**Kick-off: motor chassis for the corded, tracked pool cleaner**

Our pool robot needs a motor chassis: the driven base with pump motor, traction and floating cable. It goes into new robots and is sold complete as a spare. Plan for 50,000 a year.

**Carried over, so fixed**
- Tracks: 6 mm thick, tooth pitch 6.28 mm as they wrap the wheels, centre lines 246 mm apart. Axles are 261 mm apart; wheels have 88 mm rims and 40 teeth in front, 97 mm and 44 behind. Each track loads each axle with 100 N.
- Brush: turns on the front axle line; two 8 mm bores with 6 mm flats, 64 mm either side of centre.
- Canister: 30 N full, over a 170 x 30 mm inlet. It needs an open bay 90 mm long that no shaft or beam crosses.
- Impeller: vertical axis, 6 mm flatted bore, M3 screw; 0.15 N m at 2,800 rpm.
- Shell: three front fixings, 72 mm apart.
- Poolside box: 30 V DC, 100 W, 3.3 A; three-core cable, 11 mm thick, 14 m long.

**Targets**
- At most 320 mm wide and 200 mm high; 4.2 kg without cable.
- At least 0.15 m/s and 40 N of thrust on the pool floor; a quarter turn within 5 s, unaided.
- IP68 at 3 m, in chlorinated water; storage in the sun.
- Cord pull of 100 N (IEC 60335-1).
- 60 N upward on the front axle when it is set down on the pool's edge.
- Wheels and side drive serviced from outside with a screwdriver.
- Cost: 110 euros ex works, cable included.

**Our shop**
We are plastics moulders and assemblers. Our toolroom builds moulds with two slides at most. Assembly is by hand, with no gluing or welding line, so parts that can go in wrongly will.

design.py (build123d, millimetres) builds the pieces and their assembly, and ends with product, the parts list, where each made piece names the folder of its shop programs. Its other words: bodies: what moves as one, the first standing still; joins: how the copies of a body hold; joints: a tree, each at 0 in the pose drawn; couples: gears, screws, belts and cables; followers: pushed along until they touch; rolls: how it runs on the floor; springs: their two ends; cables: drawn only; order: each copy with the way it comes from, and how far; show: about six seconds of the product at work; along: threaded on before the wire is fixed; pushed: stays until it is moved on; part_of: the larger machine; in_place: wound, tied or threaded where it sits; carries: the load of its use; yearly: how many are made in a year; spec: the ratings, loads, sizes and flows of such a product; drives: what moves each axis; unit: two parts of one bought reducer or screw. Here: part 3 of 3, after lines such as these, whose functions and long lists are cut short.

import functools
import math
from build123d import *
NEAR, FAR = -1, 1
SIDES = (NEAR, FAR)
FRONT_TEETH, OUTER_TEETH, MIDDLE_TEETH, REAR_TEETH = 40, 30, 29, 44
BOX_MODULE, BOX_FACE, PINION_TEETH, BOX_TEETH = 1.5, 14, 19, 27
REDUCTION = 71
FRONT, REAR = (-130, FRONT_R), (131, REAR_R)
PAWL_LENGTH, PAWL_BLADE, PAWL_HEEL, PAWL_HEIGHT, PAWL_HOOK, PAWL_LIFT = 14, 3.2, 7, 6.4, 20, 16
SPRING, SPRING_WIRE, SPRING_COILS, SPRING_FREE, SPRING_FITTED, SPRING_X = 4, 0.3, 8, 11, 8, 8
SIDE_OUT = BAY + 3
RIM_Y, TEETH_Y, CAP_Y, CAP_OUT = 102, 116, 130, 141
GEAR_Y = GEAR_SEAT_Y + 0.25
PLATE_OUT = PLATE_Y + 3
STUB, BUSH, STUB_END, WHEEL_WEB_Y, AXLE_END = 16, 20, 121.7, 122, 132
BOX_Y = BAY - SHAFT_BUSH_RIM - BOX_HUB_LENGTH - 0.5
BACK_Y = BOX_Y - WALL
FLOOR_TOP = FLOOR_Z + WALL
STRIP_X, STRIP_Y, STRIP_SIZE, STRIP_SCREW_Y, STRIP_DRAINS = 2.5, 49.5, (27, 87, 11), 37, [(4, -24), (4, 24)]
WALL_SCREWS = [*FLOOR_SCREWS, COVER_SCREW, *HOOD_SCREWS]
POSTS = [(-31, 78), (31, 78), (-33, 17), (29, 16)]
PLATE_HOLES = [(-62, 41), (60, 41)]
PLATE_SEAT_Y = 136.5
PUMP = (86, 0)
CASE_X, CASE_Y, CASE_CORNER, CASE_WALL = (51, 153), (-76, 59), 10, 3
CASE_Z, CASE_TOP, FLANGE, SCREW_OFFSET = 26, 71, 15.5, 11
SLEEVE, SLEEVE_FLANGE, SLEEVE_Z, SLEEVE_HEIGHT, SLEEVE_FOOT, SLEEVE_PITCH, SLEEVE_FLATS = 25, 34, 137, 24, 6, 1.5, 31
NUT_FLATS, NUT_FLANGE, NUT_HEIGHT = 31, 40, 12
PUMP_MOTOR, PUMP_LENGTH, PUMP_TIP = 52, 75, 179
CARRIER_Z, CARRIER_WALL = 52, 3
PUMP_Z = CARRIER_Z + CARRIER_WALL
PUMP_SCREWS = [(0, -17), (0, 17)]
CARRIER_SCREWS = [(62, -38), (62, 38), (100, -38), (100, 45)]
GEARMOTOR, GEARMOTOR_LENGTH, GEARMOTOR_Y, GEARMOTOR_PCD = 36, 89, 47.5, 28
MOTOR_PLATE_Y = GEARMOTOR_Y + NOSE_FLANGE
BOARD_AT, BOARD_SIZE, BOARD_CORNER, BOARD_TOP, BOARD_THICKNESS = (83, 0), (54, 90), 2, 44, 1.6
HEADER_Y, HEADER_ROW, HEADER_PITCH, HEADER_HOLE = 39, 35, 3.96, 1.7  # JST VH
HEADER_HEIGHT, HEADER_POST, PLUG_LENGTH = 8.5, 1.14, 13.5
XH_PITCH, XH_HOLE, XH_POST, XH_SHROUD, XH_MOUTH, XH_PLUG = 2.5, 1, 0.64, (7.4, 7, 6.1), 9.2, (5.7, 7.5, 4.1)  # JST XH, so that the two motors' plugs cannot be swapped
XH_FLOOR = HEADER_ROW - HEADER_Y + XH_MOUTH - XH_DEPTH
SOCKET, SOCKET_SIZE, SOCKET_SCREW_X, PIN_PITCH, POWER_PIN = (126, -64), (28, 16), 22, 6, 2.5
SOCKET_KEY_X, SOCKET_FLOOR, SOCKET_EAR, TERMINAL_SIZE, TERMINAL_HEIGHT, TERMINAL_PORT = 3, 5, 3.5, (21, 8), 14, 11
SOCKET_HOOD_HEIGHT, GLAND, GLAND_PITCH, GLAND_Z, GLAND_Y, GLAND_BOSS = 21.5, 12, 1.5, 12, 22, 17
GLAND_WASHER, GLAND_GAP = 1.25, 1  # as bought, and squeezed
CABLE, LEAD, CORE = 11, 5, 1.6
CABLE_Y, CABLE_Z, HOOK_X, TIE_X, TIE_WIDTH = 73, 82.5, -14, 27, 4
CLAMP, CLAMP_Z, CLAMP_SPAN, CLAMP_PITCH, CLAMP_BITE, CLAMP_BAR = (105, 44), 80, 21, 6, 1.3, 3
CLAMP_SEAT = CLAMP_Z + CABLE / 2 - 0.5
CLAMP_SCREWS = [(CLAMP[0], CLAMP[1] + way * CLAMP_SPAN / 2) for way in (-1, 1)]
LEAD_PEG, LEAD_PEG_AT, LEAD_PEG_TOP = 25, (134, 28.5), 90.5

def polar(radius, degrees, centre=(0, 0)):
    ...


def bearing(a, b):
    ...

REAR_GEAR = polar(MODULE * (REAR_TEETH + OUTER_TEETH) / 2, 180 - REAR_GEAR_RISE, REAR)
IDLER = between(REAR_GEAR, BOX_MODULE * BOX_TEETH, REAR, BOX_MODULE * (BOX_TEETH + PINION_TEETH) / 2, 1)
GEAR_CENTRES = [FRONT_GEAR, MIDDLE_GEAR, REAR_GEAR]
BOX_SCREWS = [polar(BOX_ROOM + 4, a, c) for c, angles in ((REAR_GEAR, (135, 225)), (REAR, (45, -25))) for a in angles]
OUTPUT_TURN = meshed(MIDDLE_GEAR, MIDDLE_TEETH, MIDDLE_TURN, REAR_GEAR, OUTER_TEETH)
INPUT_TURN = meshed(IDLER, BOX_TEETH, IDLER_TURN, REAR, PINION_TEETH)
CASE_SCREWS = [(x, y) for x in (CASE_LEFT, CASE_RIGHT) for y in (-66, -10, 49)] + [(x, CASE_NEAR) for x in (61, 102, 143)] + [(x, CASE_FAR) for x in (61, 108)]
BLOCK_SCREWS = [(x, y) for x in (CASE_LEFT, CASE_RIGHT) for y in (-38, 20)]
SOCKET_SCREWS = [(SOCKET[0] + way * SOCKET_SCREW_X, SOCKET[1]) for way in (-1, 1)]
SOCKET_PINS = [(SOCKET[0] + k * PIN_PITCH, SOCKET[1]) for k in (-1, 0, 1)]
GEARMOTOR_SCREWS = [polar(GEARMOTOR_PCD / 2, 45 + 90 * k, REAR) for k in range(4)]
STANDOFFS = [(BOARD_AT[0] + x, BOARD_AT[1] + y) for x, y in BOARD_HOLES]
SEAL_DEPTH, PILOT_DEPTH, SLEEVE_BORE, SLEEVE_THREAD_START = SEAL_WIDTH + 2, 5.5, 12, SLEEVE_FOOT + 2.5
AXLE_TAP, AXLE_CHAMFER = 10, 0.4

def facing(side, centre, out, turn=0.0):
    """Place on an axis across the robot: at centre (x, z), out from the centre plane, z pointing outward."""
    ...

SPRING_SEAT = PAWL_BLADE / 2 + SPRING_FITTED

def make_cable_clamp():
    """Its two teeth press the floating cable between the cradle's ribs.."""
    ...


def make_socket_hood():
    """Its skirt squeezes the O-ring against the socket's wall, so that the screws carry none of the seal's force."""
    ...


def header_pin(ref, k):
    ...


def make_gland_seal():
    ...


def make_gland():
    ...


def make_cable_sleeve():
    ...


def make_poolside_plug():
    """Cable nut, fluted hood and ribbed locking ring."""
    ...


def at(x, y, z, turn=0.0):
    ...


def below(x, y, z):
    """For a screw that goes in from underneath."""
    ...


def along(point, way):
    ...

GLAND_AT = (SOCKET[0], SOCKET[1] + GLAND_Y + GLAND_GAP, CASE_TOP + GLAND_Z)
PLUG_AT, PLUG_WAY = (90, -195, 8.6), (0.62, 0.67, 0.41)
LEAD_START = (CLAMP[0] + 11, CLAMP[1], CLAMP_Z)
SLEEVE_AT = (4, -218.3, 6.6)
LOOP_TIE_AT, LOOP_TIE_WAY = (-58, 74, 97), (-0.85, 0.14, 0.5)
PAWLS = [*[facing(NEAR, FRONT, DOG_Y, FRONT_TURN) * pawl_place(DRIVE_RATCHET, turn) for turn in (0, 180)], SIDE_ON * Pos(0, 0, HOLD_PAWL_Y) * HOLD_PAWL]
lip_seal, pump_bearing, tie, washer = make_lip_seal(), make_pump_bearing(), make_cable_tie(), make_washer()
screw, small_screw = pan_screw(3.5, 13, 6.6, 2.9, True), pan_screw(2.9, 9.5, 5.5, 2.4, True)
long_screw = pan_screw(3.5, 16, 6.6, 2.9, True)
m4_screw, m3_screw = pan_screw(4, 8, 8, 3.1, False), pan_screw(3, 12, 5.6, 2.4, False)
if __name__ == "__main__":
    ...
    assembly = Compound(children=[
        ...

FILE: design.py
        at(*SOCKET, CASE_TOP) * make_socket_hood(),  # Socket hood-1
        along(GLAND_AT, (0, 1, 0)) * make_gland(),  # Gland-1
        facing(FAR, (GLAND_AT[0], GLAND_AT[2]), GLAND_AT[1] - (GLAND_GAP + GLAND_WASHER) / 2) * make_gland_seal(),  # Gland seal-1
        at(*CLAMP, CLAMP_SEAT) * make_cable_clamp(),  # Cable clamp-1
        Plane((TIE_X, CABLE_Y, CABLE_Z), (0, 0, 1), (1, 0, 0)).location * tie,  # Cable tie-1
        Plane(LOOP_TIE_AT, Vector(LOOP_TIE_WAY).cross(Vector(0, 0, -1)), LOOP_TIE_WAY).location * tie,  # Cable tie-2
        along(SLEEVE_AT, (1, 0, 0)) * make_cable_sleeve(),  # Cable sleeve-1
        along(PLUG_AT, PLUG_WAY) * make_poolside_plug(),  # Poolside plug-1
        *[at(STRIP_X, side * STRIP_Y + way * STRIP_SCREW_Y, FLOOR_TOP + STRIP_SIZE[2]) * screw for side in SIDES for way in (-1, 1)],  # Strip screw
        *[at(x, y, CASE_Z + CASE_WALL) * screw for x, y in CASE_SCREWS],  # Case screw
        *[at(x, y, CASE_Z + CASE_WALL) * long_screw for x, y in BLOCK_SCREWS],  # Block screw
        *[below(x, y, CARRIER_Z) * screw for x, y in CARRIER_SCREWS],  # Carrier screw
        *[below(PUMP[0] + x, PUMP[1] + y, CARRIER_Z) * m4_screw for x, y in PUMP_SCREWS],  # Pump screw
        *[facing(FAR, c, MOTOR_PLATE_Y + CARRIER_WALL) * m3_screw for c in GEARMOTOR_SCREWS],  # Gearmotor screw
        *[below(x, y, BOARD_TOP - BOARD_THICKNESS) * small_screw for x, y in STANDOFFS],  # Card screw
        *[at(x, y, CASE_TOP + SOCKET_EAR) * small_screw for x, y in SOCKET_SCREWS],  # Socket screw
        *[at(x, y, CLAMP_SEAT + CLAMP_BAR) * screw for x, y in CLAMP_SCREWS],  # Clamp screw
        *[facing(NEAR, c, -BACK_Y) * screw for c in BOX_SCREWS],  # Gearbox screw
        *[facing(side, c, SIDE_OUT) * screw for side in SIDES for c in WALL_SCREWS],  # Wall screw
        *[facing(side, c, PLATE_OUT) * screw for side in SIDES for c in POSTS],  # Post screw
        *[facing(side, c, PLATE_SEAT_Y + 1.5) * small_screw for side in SIDES for c in PLATE_HOLES],  # Plate screw
    ])


# ---------------------------------------------------------------- product


def made(name, material, finish, **more):
    return {name: {"folder": name.lower().replace(" ", "_"), "material": material, "finish": finish, **more}}


def bought(name, what, finish, material, grams, **more):
    return {name: {"bought": what, "finish": finish, "material": material, "grams": grams, **more}}


def fastener(what, *names, finish="stainless steel"):
    return {name: {"bought": what, "material": "stainless steel 316", "finish": finish} for name in names}


def tapped(d, pitch, start, end, male=False):
    return {"male": male, "d": d, "pitch": pitch, "from": list(start), "to": list(end)}


def copies(name, *numbers):
    """Copies 1 to n, or first to last."""
    first, last = numbers if len(numbers) > 1 else (1, *numbers)
    return [f"{name}-{k}" for k in range(first, last + 1)]


def put(names, way, travel, **more):
    return {"put": [names] if isinstance(names, str) else names, "from": list(way), "travel": travel, **more}


def axle(name, body, side, centre, out):
    return {"name": name, "type": "hinge", "on": "frame", "moves": body, "at": [centre[0], side * out, centre[1]], "axis": [0, 1, 0]}


def on_pawl(k, local):
    return [round(v, 2) for v in (PAWLS[k - 1] * Pos(*local)).position]


def pawl_joint(k, on):
    return {"name": f"pawl {k}", "type": "hinge", "on": on, "moves": f"pawl {k}", "at": on_pawl(k, (0, 0, PAWL_HEIGHT / 2)), "axis": [0, -1, 0], "range": [0, PAWL_LIFT]}

def sprung(k, on):
    return {"copy": f"Pawl spring-{k}", "from": [f"pawl {k}", on_pawl(k, (SPRING_X, PAWL_BLADE / 2, PAWL_HEIGHT / 2))], "to": [on, on_pawl(k, (SPRING_X, SPRING_SEAT, PAWL_HEIGHT / 2))]}


def mesh(follows, drive, teeth, driver_teeth, gear, driver):
    return {"follows": follows, "drive": drive, "ratio": -driver_teeth / teeth, "between": [gear, driver]}


def wire(d, finish, *points):
    return {"d": d, "finish": finish, "through": [["frame", [round(v, 1) for v in p], [round(v, 3) for v in way]] for p, way in points]}


UP, DOWN, TO_NEAR, TO_FAR, AHEAD, ASTERN = (0, 0, 1), (0, 0, -1), (0, -1, 0), (0, 1, 0), (-1, 0, 0), (1, 0, 0)
BLACK, GLOSS, WHITE, PALE, GREY = "#26292e plastic", "#101113 plastic", "white plastic", "#dcdfe0 plastic", "#dedad6 rubber"
PUMP_UNIT = "brushed DC motor 52 mm, 28 V 55 W, 2800 rpm, on two ball bearings, with thermal switch"
DRIVE_UNIT = "planetary gearbox motor 36 mm, 28 V 15 W, 71:1, with thermal switch"
WHEELS = ("Ratchet wheel-1", "Rear wheel-1", "Front wheel-1", "Rear wheel-2")
PAWL_SEATS = {1: "far front wheel", 2: "far front wheel", 3: "frame"}


COIL_INSIDE = [(-10, -150), (-110, -152), (-170, -147), (-186, -95), (-187, 0), (-185, 95), (-169, 147), (-110, 156), (0, 156), (110, 156), (174, 147), (193, 95), (196, 0), (194, -95), (175, -147), (110, -156)]
COIL_OUTSIDE = [(-10, -219), (-110, -209), (-180, -176), (-213, -100), (-222, 0), (-194, 100), (-173, 156), (-110, 194), (0, 204), (110, 192), (180, 162), (208, 100), (231, 0), (232, -95), (196, -162), (110, -199)]
COIL_TURNS = (0.8, 0.52, 0.26, 0, 0.13, 0.39, 0.65, 0.88, 1, 1)  # 14 m in all
COIL_CROSSING = {(7, 10): (172, 142, 24), (7, 11): (192, 44, 24), (7, 12): (230, -24, 24), (7, 13): (228, -95, 17)}


def coil():
    """The floating cable's turns round the wheels: inward in the lower layer, outward in the upper, and a last one outside."""
    count, low, points = len(COIL_INSIDE), CABLE / 2 + 0.8, []
    for k in range((len(COIL_TURNS) - 1) * count + 8):
        turn, station = divmod(k, count)
        start, end = COIL_TURNS[turn], COIL_TURNS[min(turn + 1, len(COIL_TURNS) - 1)]
        out = start + (end - start) * min(max((station - 5) / 6, 0), 1)
        z = low + 9 * (4 * count - 8 <= k < 8 * count - 8)
        if station == count - 1:
            out, z = (0.3 * out, low) if out < 0.55 else (0.9 + 0.3 * out, z)
        (x0, y0), (x1, y1) = COIL_INSIDE[station], COIL_OUTSIDE[station]
        points.append(Vector(COIL_CROSSING.get((turn, station), (x0 + (x1 - x0) * out, y0 + (y1 - y0) * out, z))))
    ways = [((b - a).normalized() + (c - b).normalized()).normalized() for a, b, c in zip(points, points[1:], points[2:])]
    return list(zip(points[:-1], [AHEAD, *ways]))


def floating_cable():
    plug = [(Vector(PLUG_AT) + 12 * Vector(PLUG_WAY), -Vector(PLUG_WAY)), (PLUG_AT, -Vector(PLUG_WAY)), ((58, -206, 6.3), AHEAD)]
    back = [((0, 150, 24), ASTERN), ((118, 147, 24), ASTERN), ((150, 177, 14), TO_FAR), ((118, 207, 6.3), (-1, -0.05, 0))]
    loop = [((76, 205, 24), (-0.6, -0.15, 0.78)), ((50, 198, 78), (-0.42, -0.14, 0.9)), ((9, 182, 152), (-0.58, -0.25, 0.77)), ((-38, 158, 196), (-0.8, -0.47, 0.37)), ((-68, 136, 200), (-0.66, -0.7, -0.25)),
            ((-83, 112, 179), (-0.25, -0.63, -0.73)), ((-85, 91, 148), (0.1, -0.46, -0.88)), ((-77, 79, 118), (0.45, -0.26, -0.85)), (LOOP_TIE_AT, -Vector(LOOP_TIE_WAY)),
            *[((x, CABLE_Y, CABLE_Z), ASTERN) for x in (HOOK_X, TIE_X)]]
    start, end = Vector(TIE_X + 6, CABLE_Y, CABLE_Z), Vector(CLAMP[0] - 10, CLAMP[1], CLAMP_Z)
    grip = [(start, ASTERN), ((start + end) / 2, (*polar(1, 2 * bearing(tuple(start), tuple(end))), 0)), (end, ASTERN), (LEAD_START, ASTERN)]
    return wire(CABLE, GREY, *plug, *coil(), *back, *loop[:9]), wire(CABLE, GREY, *loop[8:], *grip)


def lead():
    """The thin length, slack behind the clamp: once round the peg, then behind the turret into the gland."""
    radius, (x, y, z) = (LEAD_PEG + LEAD) / 2 + 0.3, GLAND_AT
    wrap = [((*polar(radius, a, LEAD_PEG_AT), CLAMP_Z - 1.25 * k), (*polar(1, a - 90), 0)) for k, a in enumerate(range(90, -361, -90))]
    return wire(LEAD, GREY, (LEAD_START, ASTERN), *wrap, ((x, y + 24, z), TO_NEAR), ((x, y + 2, z), TO_NEAR))


def plug_end(ref, k):
    """Where wire k leaves the plug on that header."""
    end, height = (XH_FLOOR + XH_PLUG[1], XH_SHROUD[2]) if ref == "J3" else (1 + PLUG_LENGTH, HEADER_HEIGHT)
    return (BOARD_AT[0] + header_pin(ref, k), -HEADER_Y - end, BOARD_TOP - BOARD_THICKNESS - height / 2), TO_NEAR


def wires():
    (x, y, z), low = GLAND_AT, plug_end("J1", 0)[0][2]
    port, bend = CASE_TOP - SOCKET_FLOOR - TERMINAL_PORT, 3 * CORE + 0.2
    three, two = ("black plastic", "yellow plastic", "orange plastic"), ("black plastic", "red plastic")
    return [
        *[wire(CORE, colour, ((x + (k - 1) * CORE, y + 2, z), TO_NEAR), ((x + (k - 1) * CORE, y - 9.5, z), TO_NEAR), ((pin[0], pin[1] + 3, z), TO_NEAR), ((*pin, z), TO_NEAR)) for k, (colour, pin) in enumerate(zip(three, SOCKET_PINS))],
        *[wire(CORE, colour, plug_end("J1", 2 - k), ((100, -68 - 2 * k, low), ASTERN), ((pin[0] - 12, -68 - 2 * k, low), ASTERN), ((pin[0], pin[1] - 3.7 - bend, port - bend), UP), ((pin[0], pin[1] - 3.7, port), TO_FAR), ((*pin, port), TO_FAR))
          for k, (colour, pin) in enumerate(zip(three, SOCKET_PINS))],
        *[wire(CORE, colour, plug_end("J2", k), ((69 + 5 * k, -64, 49), (0.4, 0, 0.9)), ((PUMP[0] - 4 + 8 * k, -PUMP_MOTOR / 2 - 5, PUMP_Z + 5), TO_FAR)) for k, colour in enumerate(two)],
        *[wire(CORE, colour, plug_end("J3", 1 - k), ((110 + 8 * k, -61 - 3 * k, 44), ASTERN), ((REAR[0] - 12 + 24 * k, GEARMOTOR_Y - GEARMOTOR_LENGTH - 4, REAR[1]), TO_FAR)) for k, colour in enumerate(two)],
    ]


def pawl_steps(*numbers):
    """Each pawl goes into its socket with its spring on its peg."""
    return [step for k in numbers for step in ({"group": f"pawl {k}", "steps": [{"put": [f"Pawl-{k}"]}, put(f"Pawl spring-{k}", [round(v, 3) for v in Plane(PAWLS[k - 1]).y_dir], 10)]}, put(f"@pawl {k}", TO_NEAR, 20))]


def side_steps(side):
    """Wheels, gears and plates of one side, all from outside."""
    n, way, name, front = (1, TO_NEAR, "Near", "Ratchet wheel-1") if side == NEAR else (2, TO_FAR, "Far", "Front wheel-1")
    wheels = [{"group": f"{name} {end} wheel", "steps": [{"put": [copy]}, put(f"Wheel bush-{2 * n - 1 + k}", -Vector(way), 40)]} for k, (end, copy) in enumerate((("Front", front), ("Rear", f"Rear wheel-{n}")))]
    drive = [put("Pawl carrier-1", way, 30), *pawl_steps(1, 2)] if side == NEAR else [put("Dog-1", way, 30)]
    return [*wheels, put(f"@{name} Front wheel", way, 50), put(f"@{name} Rear wheel", way, 50), *drive, put(copies("Gear pin", 3 * n - 2, 2 * n + 1), way, 40),
            *[put(gear, way, 30) for gear in (f"Outer gear-{2 * n - 1}", f"Middle gear-{n}", f"Outer gear-{2 * n}")],
            put(f"{name} gear plate-1", way, 20), put(copies("Post screw", 4 * n - 3, 4 * n), way, 25),
            put([f"Front cap-{n}", f"Rear cap-{n}"], way, 20), put(copies("Wheel washer", 2 * n - 1, 2 * n), way, 20), put([f"Axle screw-{n}", f"Stub screw-{n}"], way, 25),
            put(f"{name} outer plate-1", way, 20), put(copies("Plate screw", 2 * n - 1, 2 * n), way, 20)]


def pin_way(turn):
    return polar(1, turn)[0], 0, polar(1, turn)[1]


product = {
    "name": "Pool cleaner motor chassis with cable",
    "yearly": 50000,
    "part_of": "robotic pool cleaner",
    "pieces": {
        **made("Floor frame", "ABS", BLACK), **made("Centre strip", "ABS", BLACK), **made("End cover", "ABS", BLACK), **made("Motor hood", "ABS", BLACK),
        **made("Side wall", "ABS", GLOSS), **made("Gearbox wall", "ABS", GLOSS), **made("Back plate", "acetal (POM)", GLOSS),
        **made("Near gear plate", "ABS", BLACK), **made("Far gear plate", "ABS", BLACK), **made("Near outer plate", "ASA", PALE), **made("Far outer plate", "ASA", PALE),
        **made("Outer gear", "acetal (POM)", WHITE), **made("Middle gear", "acetal (POM)", WHITE), **made("Gearbox gear", "acetal (POM)", WHITE), **made("Pinion", "acetal (POM)", WHITE),
        **made("Front wheel", "PP", BLACK), **made("Ratchet wheel", "PP", BLACK), **made("Rear wheel", "PP", BLACK), **made("Front cap", "PP", GLOSS), **made("Rear cap", "PP", GLOSS),
        **made("Wheel bush", "acetal (POM)", BLACK), **made("Dog", "sintered stainless steel", "stainless steel"),
        **made("Pawl carrier", "sintered stainless steel", "stainless steel"), **made("Pawl", "acetal (POM)", WHITE), **made("Pawl spring", "stainless steel 304", "stainless steel"),
        **made("Cross shaft", "stainless steel 316", "stainless steel", threads=[tapped(4, 0.7, (0, 0, way * AXLE_END), (0, 0, way * (AXLE_END - AXLE_TAP))) for way in (-1, 1)]),
        **made("Output shaft", "stainless steel 316", "stainless steel"), **made("Input shaft", "stainless steel 316", "stainless steel"),
        **made("Motor case", "PP-GF30", GLOSS), **made("Case base", "PP-GF30", GLOSS), **made("Motor carrier", "PA6-GF30", BLACK),
        **made("Cable clamp", "PP-GF30", GLOSS), **made("Drive sleeve", "brass C360", "brass"),
        **made("Seal sleeve", "brass C360", "brass", threads=[tapped(SLEEVE, SLEEVE_PITCH, (0, 0, SLEEVE_THREAD_START), (0, 0, SLEEVE_HEIGHT), True)]),
        **made("Turret nut", "PP-GF30", GLOSS, threads=[tapped(SLEEVE, SLEEVE_PITCH, (0, 0, 0), (0, 0, NUT_HEIGHT))]),
        **made("Socket hood", "PP-GF30", GLOSS, threads=[tapped(GLAND, GLAND_PITCH, (0, GLAND_Y, GLAND_Z), (0, SOCKET_SIZE[1] / 2, GLAND_Z))]),
        **made("Power pin", "brass C260", "tin"), **made("Control card", "FR4", "green"),
        **bought("Pump motor", PUMP_UNIT, "zinc steel", "steel", 420, threads=[tapped(4, 0.7, (x, y, 0), (x, y, 7)) for x, y in PUMP_SCREWS]),
        **bought("Pump rotor", PUMP_UNIT, "stainless steel", "stainless steel 316", 300), **bought("Pump bearing", PUMP_UNIT, "steel", "steel", 7),
        **bought("Gearmotor", DRIVE_UNIT, "zinc steel", "steel", 270, threads=[tapped(3, 0.5, (*polar(GEARMOTOR_PCD / 2, 45 + 90 * k), 0), (*polar(GEARMOTOR_PCD / 2, 45 + 90 * k), -6)) for k in range(4)]),
        **bought("Gearmotor rotor", DRIVE_UNIT, "copper", "steel", 85), **bought("Gearmotor output", DRIVE_UNIT, "stainless steel", "stainless steel 316", 85),
        **bought("Shaft bush", "flanged plain bearing 8 x 10 x 7.5, acetal, for use under water", BLACK, "acetal (POM)", 0.5),
        **bought("Lip seal", "twin-lip shaft seal 8 x 16 x 7, NBR, stainless spring", "black rubber", "rubber NBR", 2),
        **bought("Case seal", "O-ring 145 x 3, EPDM", "black rubber", "rubber EPDM", 4), **bought("Socket seal", "O-ring 23 x 2, EPDM", "black rubber", "rubber EPDM", 0.4), **bought("Sleeve seal", "O-ring 25 x 2, EPDM", "black rubber", "rubber EPDM", 0.4),
        **bought("Drive seal", "O-ring 21 x 2, EPDM", "black rubber", "rubber EPDM", 0.3), **bought("Pin seal", "O-ring 2.5 x 1, EPDM", "black rubber", "rubber EPDM", 0.01),
        **bought("Gland seal", "flat sealing washer for an M12 gland, EPDM", "black rubber", "rubber EPDM", 0.1),
        **bought("Sleeve clip", "circlip DIN 471 20 x 1.2, A4", "stainless steel", "stainless steel 316", 1.4, flexible=True),
        **bought("Terminal body", "keyed 3-way socket housing with side-entry crimp contacts for 2.5 mm pins, 10 A", GLOSS, "PA6", 4),
        **bought("Gland", "cable gland M12 x 1.5, IP68, for 3 to 6 mm", GLOSS, "PA6", 4, threads=[tapped(GLAND, GLAND_PITCH, (0, 0, 0), (0, 0, -8), True)]),
        **bought("Supply header", "JST VH side-entry header, 3-way, 10 A", WHITE, "PA6", 1), **bought("Supply plug", "JST VH plug, 3-way, 10 A", WHITE, "PA6", 1),
        **bought("Motor header", "JST VH side-entry header, 2-way, 10 A", WHITE, "PA6", 0.7), **bought("Motor plug", "JST VH plug, 2-way, 10 A", WHITE, "PA6", 0.7),
        **bought("Drive header", "JST XH side-entry header, 2-way, 3 A", WHITE, "PA6", 0.3), **bought("Drive plug", "JST XH plug, 2-way, 3 A", WHITE, "PA6", 0.2),
        **bought("Cable tie", "cable tie 4 x 100, cut short", WHITE, "PA6", 0.4), **bought("Cable sleeve", "heat-shrink sleeve 12.7 x 34", "black rubber", "rubber EPDM", 1),
        **bought("Poolside plug", "twist-lock cable plug, 3 pins, 10 A, IP67", BLACK, "PA6", 38),
        **bought("Wheel washer", "washer DIN 9021 M4, A4", "blackened steel", "stainless steel 316", 0.8),
        **fastener("ISO2338 8x24", "Gear pin"), **fastener("ISO2338 8x32", "Idler pin"), **fastener("ISO2338 4x28", "Drive pin"), **fastener("ISO2338 4x20", "Input pin"),
        # the machine screws carry a thread-locking patch, which their names leave out
        **fastener("ISO7045 M4x8", "Pump screw"), **fastener("ISO7045 M4x8", "Axle screw", finish="blackened steel"), **fastener("ISO7045 M3x12", "Gearmotor screw"),
        **fastener("TAPPING 3.5x13", "Carrier screw", "Post screw", "Strip screw", "Clamp screw"), **fastener("TAPPING 3.5x13", "Case screw", "Gearbox screw", "Wall screw", "Stub screw", finish="blackened steel"),
        **fastener("TAPPING 3.5x16", "Block screw", finish="blackened steel"), **fastener("TAPPING 2.9x9.5", "Card screw", "Socket screw"), **fastener("TAPPING 2.9x9.5", "Plate screw", finish="blackened steel"),
    },
    "bodies": {
        "frame": ["Floor frame-1"],
        "pump rotor": ["Pump rotor-1"],
        "drive rotor": ["Gearmotor rotor-1"],
        "input": ["Gearmotor output-1", "Input shaft-1", "Input pin-1", "Pinion-1"],
        "idler": ["Gearbox gear-1"],
        "output": ["Output shaft-1", "Drive pin-1", "Drive pin-2", "Gearbox gear-2", "Outer gear-4"],
        "far rear wheel": ["Rear wheel-2", "Rear cap-2", "Wheel bush-4"],
        "far middle gear": ["Middle gear-2"],
        "far front gear": ["Outer gear-3"],
        "far front wheel": ["Front wheel-1", "Front cap-2", "Wheel bush-3", "Cross shaft-1", "Dog-1", "Pawl carrier-1", "Wheel washer-1", "Wheel washer-3", "Axle screw-1", "Axle screw-2"],
        "near front wheel": ["Ratchet wheel-1", "Front cap-1", "Wheel bush-1"],
        **{f"pawl {k}": [f"Pawl-{k}"] for k in PAWL_SEATS},
        "near front gear": ["Outer gear-1"],
        "near middle gear": ["Middle gear-1"],
        "near rear gear": ["Outer gear-2"],
        "near rear wheel": ["Rear wheel-1", "Rear cap-1", "Wheel bush-2"],
    },
    "joins": [
        # no press fit below holds alone: caps and bushes are shut in by washer, flange and shoulder, and the power pins are knurled
        *[[cap, wheel, "press"] for cap, wheel in zip(("Front cap-1", "Rear cap-1", "Front cap-2", "Rear cap-2"), WHEELS)],
        *[[bush, wheel, "press"] for bush, wheel in zip(copies("Wheel bush", 4), WHEELS)],
        ["Shaft bush-1", "Side wall-1", "press"], *[[bush, "Gearbox wall-1", "press"] for bush in copies("Shaft bush", 2, 4)],
        ["Input pin-1", "Input shaft-1", "press"], ["Drive pin-1", "Output shaft-1", "press"],
        ["Lip seal-1", "Seal sleeve-1", "press"], ["Lip seal-2", "Drive sleeve-1", "press"], ["Sleeve clip-1", "Drive sleeve-1", "clamp"],
        *[[pin, "Motor case-1", "press"] for pin in copies("Power pin", 3)],
        *[[pin, body, "press"] for body in copies("Terminal body", 2) for pin in copies("Power pin", 3)],  # sprung contacts
        *[[header, "Control card-1", "solder"] for header in ("Supply header-1", "Motor header-1", "Drive header-1")],
        ["Supply plug-1", "Supply header-1", "press"], ["Motor plug-1", "Motor header-1", "press"], ["Drive plug-1", "Drive header-1", "press"],  # sprung contacts and a latch
    ],
    "joints": [
        {"name": "pump", "type": "hinge", "on": "frame", "moves": "pump rotor", "at": [*PUMP, SLEEVE_Z], "axis": [0, 0, 1]},
        axle("drive", "input", FAR, REAR, GEARMOTOR_Y),
        axle("drive rotor", "drive rotor", FAR, REAR, 0),
        axle("idler", "idler", FAR, IDLER, BOX_Y + 5),
        axle("output", "output", FAR, REAR_GEAR, RIM_Y),
        *[axle(f"{name} {end} wheel", f"{name} {end} wheel", side, c, TEETH_Y) for side, name in ((FAR, "far"), (NEAR, "near")) for end, c in (("rear", REAR), ("front", FRONT))],
        *[axle(f"{name} {end} gear", f"{name} {end} gear", side, c, GEAR_Y + 5) for side, name in ((FAR, "far"), (NEAR, "near")) for end, c in zip(("front", "middle", "rear"), GEAR_CENTRES) if (side, c) != (FAR, REAR_GEAR)],
        *[pawl_joint(k, on) for k, on in PAWL_SEATS.items()],
    ],
    "couples": [
        {"follows": "drive rotor", "drive": "drive", "ratio": REDUCTION, "between": ["Gearmotor rotor-1", "Gearmotor output-1"], "unit": True},
        mesh("idler", "drive", BOX_TEETH, PINION_TEETH, "Gearbox gear-1", "Pinion-1"),
        mesh("output", "idler", BOX_TEETH, BOX_TEETH, "Gearbox gear-2", "Gearbox gear-1"),
        mesh("far rear wheel", "output", REAR_TEETH, OUTER_TEETH, "Rear wheel-2", "Outer gear-4"),
        mesh("far middle gear", "output", MIDDLE_TEETH, OUTER_TEETH, "Middle gear-2", "Outer gear-4"),
        mesh("far front gear", "far middle gear", OUTER_TEETH, MIDDLE_TEETH, "Outer gear-3", "Middle gear-2"),
        mesh("far front wheel", "far front gear", FRONT_TEETH, OUTER_TEETH, "Front wheel-1", "Outer gear-3"),
        mesh("near front gear", "near front wheel", OUTER_TEETH, FRONT_TEETH, "Outer gear-1", "Ratchet wheel-1"),
        mesh("near middle gear", "near front gear", MIDDLE_TEETH, OUTER_TEETH, "Middle gear-1", "Outer gear-1"),
        mesh("near rear gear", "near middle gear", OUTER_TEETH, MIDDLE_TEETH, "Outer gear-2", "Middle gear-1"),
        mesh("near rear wheel", "near rear gear", REAR_TEETH, OUTER_TEETH, "Rear wheel-1", "Outer gear-2"),
    ],
    # Ahead, pawls 1 and 2 on the cross shaft drive the near side, and the robot runs straight. Astern they click over their teeth, pawl 3 on the
    # side wall holds the near side, and the robot swings about it: 100 degrees for 1.5 turns of the far front wheel, which the next run ahead keeps.
    "followers": [
        {"joint": "near front wheel", "between": ["Ratchet wheel-1", "Pawl-1"], "pushed": True},
        *[{"joint": f"pawl {k}", "between": [f"Pawl-{k}", "Ratchet wheel-1"], "toward": -1} for k in PAWL_SEATS],
    ],
    "springs": [sprung(k, on) for k, on in PAWL_SEATS.items()],
    "rolls": {"along": [1, 0, 0], "wheels": [["far rear wheel", "Rear wheel-2"], ["far front wheel", "Front wheel-1"], ["near rear wheel", "Rear wheel-1"], ["near front wheel", "Ratchet wheel-1"]], "driven_by": "far rear wheel"},
    "drives": [
        {"joint": "pump", "by": ["Pump motor-1", "Pump rotor-1"], "rated": 0.18, "peak": 0.24, "speed": 2800 * 6},
        {"joint": "drive", "by": ["Gearmotor-1", "Gearmotor output-1"], "rated": 1.5, "peak": 3, "speed": 72 * 6},
    ],
    # Supply: one rail of 30 V DC, 3.3 A, from the poolside box, whose stop key cuts it; it comes by the floating cable, the three power pins and J1.
    # The box limits the rail; the cable drops 2 V, and the motors are wound for the 28 V that it leaves. The third core is the box's signal, to U2.
    # On the card: 3.3 V, 8 mA from U1 for the controller U2, the accelerometer U4 and the comparator U5.
    # Gearmotor, 0.7 A: a 1.5 A fuse and H-bridge U3, by J3, a 3 A plug of another series than the pump's; its shunt limits a stall to 1.3 A, which is 3 N m.
    # Pump motor, 2.5 A: transistor Q1 and its shunt, by J2. U5 adds both shunts' currents and chops Q1 at 3.27 A, so the drive has the first call:
    # running, 2.5 + 0.7 A; drive stalled, 1.95 + 1.3 A; the pump reaches its peak when it starts, before the drive. U2 stops a blocked pump within 0.3 s.
    # The floating cable and its thin lead are one cable, listed in three lengths
    "cables": [*floating_cable(), lead(), *wires()],
    "order": [
        {"group": "sleeve", "steps": [{"put": ["Seal sleeve-1"]}, put("Lip seal-1", UP, 15), put("Sleeve seal-1", UP, 25)]},
        {"group": "carrier", "steps": [{"put": ["Motor carrier-1"]}, put("Drive sleeve-1", TO_NEAR, 30), put(["Gearmotor-1", "Gearmotor rotor-1", "Gearmotor output-1"], TO_NEAR, 40), put(copies("Gearmotor screw", 4), TO_FAR, 15)]},
        {"group": "card", "steps": [{"put": ["Control card-1"]}, put(["Supply header-1", "Motor header-1", "Drive header-1"], DOWN, 15)]},
        {"group": "socket hood", "steps": [{"put": ["Socket hood-1"]}, put("Gland seal-1", TO_FAR, 10), put("Gland-1", TO_FAR, 15)]},
        {"group": "motor block", "steps": [
            {"put": ["Motor case-1"]}, put(copies("Pin seal", 3), UP, 15), put(copies("Power pin", 3), UP, 20), put("@sleeve", DOWN, 140), put("Turret nut-1", UP, 25),
            put(["Pump motor-1", "Pump rotor-1", "Pump bearing-1", "Pump bearing-2"], DOWN, 160),
            {"put": ["@carrier"], "path": [[0, -16, 0], [0, 0, -60]]}, put("Drive seal-1", TO_FAR, 15), put("Sleeve clip-1", TO_FAR, 15),
            put("Lip seal-2", TO_FAR, 25),  # over a fitting sleeve that covers the tang
            put(copies("Carrier screw", 4) + copies("Pump screw", 2), DOWN, 40), put("@card", DOWN, 30), put(copies("Card screw", 4), DOWN, 30),
            {"put": ["Supply plug-1", "Motor plug-1", "Drive plug-1"], "path": [[0, -12, 0], [0, 0, -25]]},
            put("Terminal body-2", DOWN, 45), put("Case seal-1", DOWN, 10), put("Case base-1", DOWN, 15), put(copies("Case screw", len(CASE_SCREWS)), UP, 60),
            put("Terminal body-1", UP, 20), put("Socket seal-1", UP, 25), put("@socket hood", UP, 25), put(copies("Socket screw", 2), UP, 30)]},
        {"group": "input shaft", "steps": [{"put": ["Input shaft-1"]}, put("Input pin-1", pin_way(INPUT_TURN), 20)]},
        {"group": "output shaft", "steps": [{"put": ["Output shaft-1"]}, put("Drive pin-1", pin_way(OUTPUT_TURN), 25)]},
        {"group": "gearbox side", "steps": [
            {"put": ["Gearbox wall-1"]}, put(copies("Shaft bush", 2, 3), TO_FAR, 20), put("Shaft bush-4", TO_NEAR, 30), put("Idler pin-1", TO_NEAR, 35),
            *[put(gear, TO_NEAR, 30) for gear in ("Gearbox gear-1", "Gearbox gear-2", "Pinion-1")],
            put("@input shaft", TO_NEAR, 45), put("@output shaft", TO_NEAR, 65), put("Back plate-1", TO_NEAR, 30), put(copies("Gearbox screw", 4), TO_NEAR, 30)]},
        {"group": "near wall", "steps": [{"put": ["Side wall-1"]}, put("Shaft bush-1", TO_NEAR, 20)]},
        {"put": ["Floor frame-1"]},
        put("@motor block", UP, 50), put(copies("Centre strip", 2), UP, 40), put(copies("Strip screw", 4), UP, 40),
        put("@near wall", TO_NEAR, 20), put(copies("Wall screw", 3), TO_NEAR, 45),
        {"put": ["End cover-1"], "path": [[0, 4, 0], [0, 0, 80]]}, put("Wall screw-4", TO_NEAR, 45),
        put("@gearbox side", TO_FAR, 45), put(copies("Wall screw", 7, 10), TO_FAR, 45), put("Drive pin-2", pin_way(OUTPUT_TURN), 40),
        put(copies("Block screw", 4), UP, 90),  # once the gearbox's spigot has placed the block
        put("Cable clamp-1", UP, 30), put(copies("Clamp screw", 2), UP, 30),  # the cable is laid in, and its lead round the peg, with the top open
        put("Motor hood-1", UP, 140), put(copies("Wall screw", 5, 6), TO_NEAR, 45), put(copies("Wall screw", 11, 12), TO_FAR, 45),
        put("Cross shaft-1", TO_FAR, 280),
        *side_steps(FAR), *pawl_steps(3), *side_steps(NEAR),
        {"put": copies("Cable tie", 2), "in_place": "tied"}, put("Cable sleeve-1", UP, 30), put("Poolside plug-1", TO_NEAR, 30),  # sleeve and plug come fitted on the cable
    ],
    "show": [{"move": {"pump": 1080}, "seconds": 1}, {"move": {"drive": 1080, "pump": 6120}, "seconds": 5, "steady": True}],
    "carries": [{"on": ["Centre strip-1", "Centre strip-2"], "newtons": 30}],  # the canister, full of water
    "spec": {"size": [364, 284, 179], "grams": 3700, "volts": 30, "watts": 100, "ip": 68,
             "loads": [{"on": "Cable clamp-1", "newtons": 100, "way": [-1, 0, 0], "at": [*CLAMP, CLAMP_SEAT]}]},  # the cord pull of IEC 60335-1
}
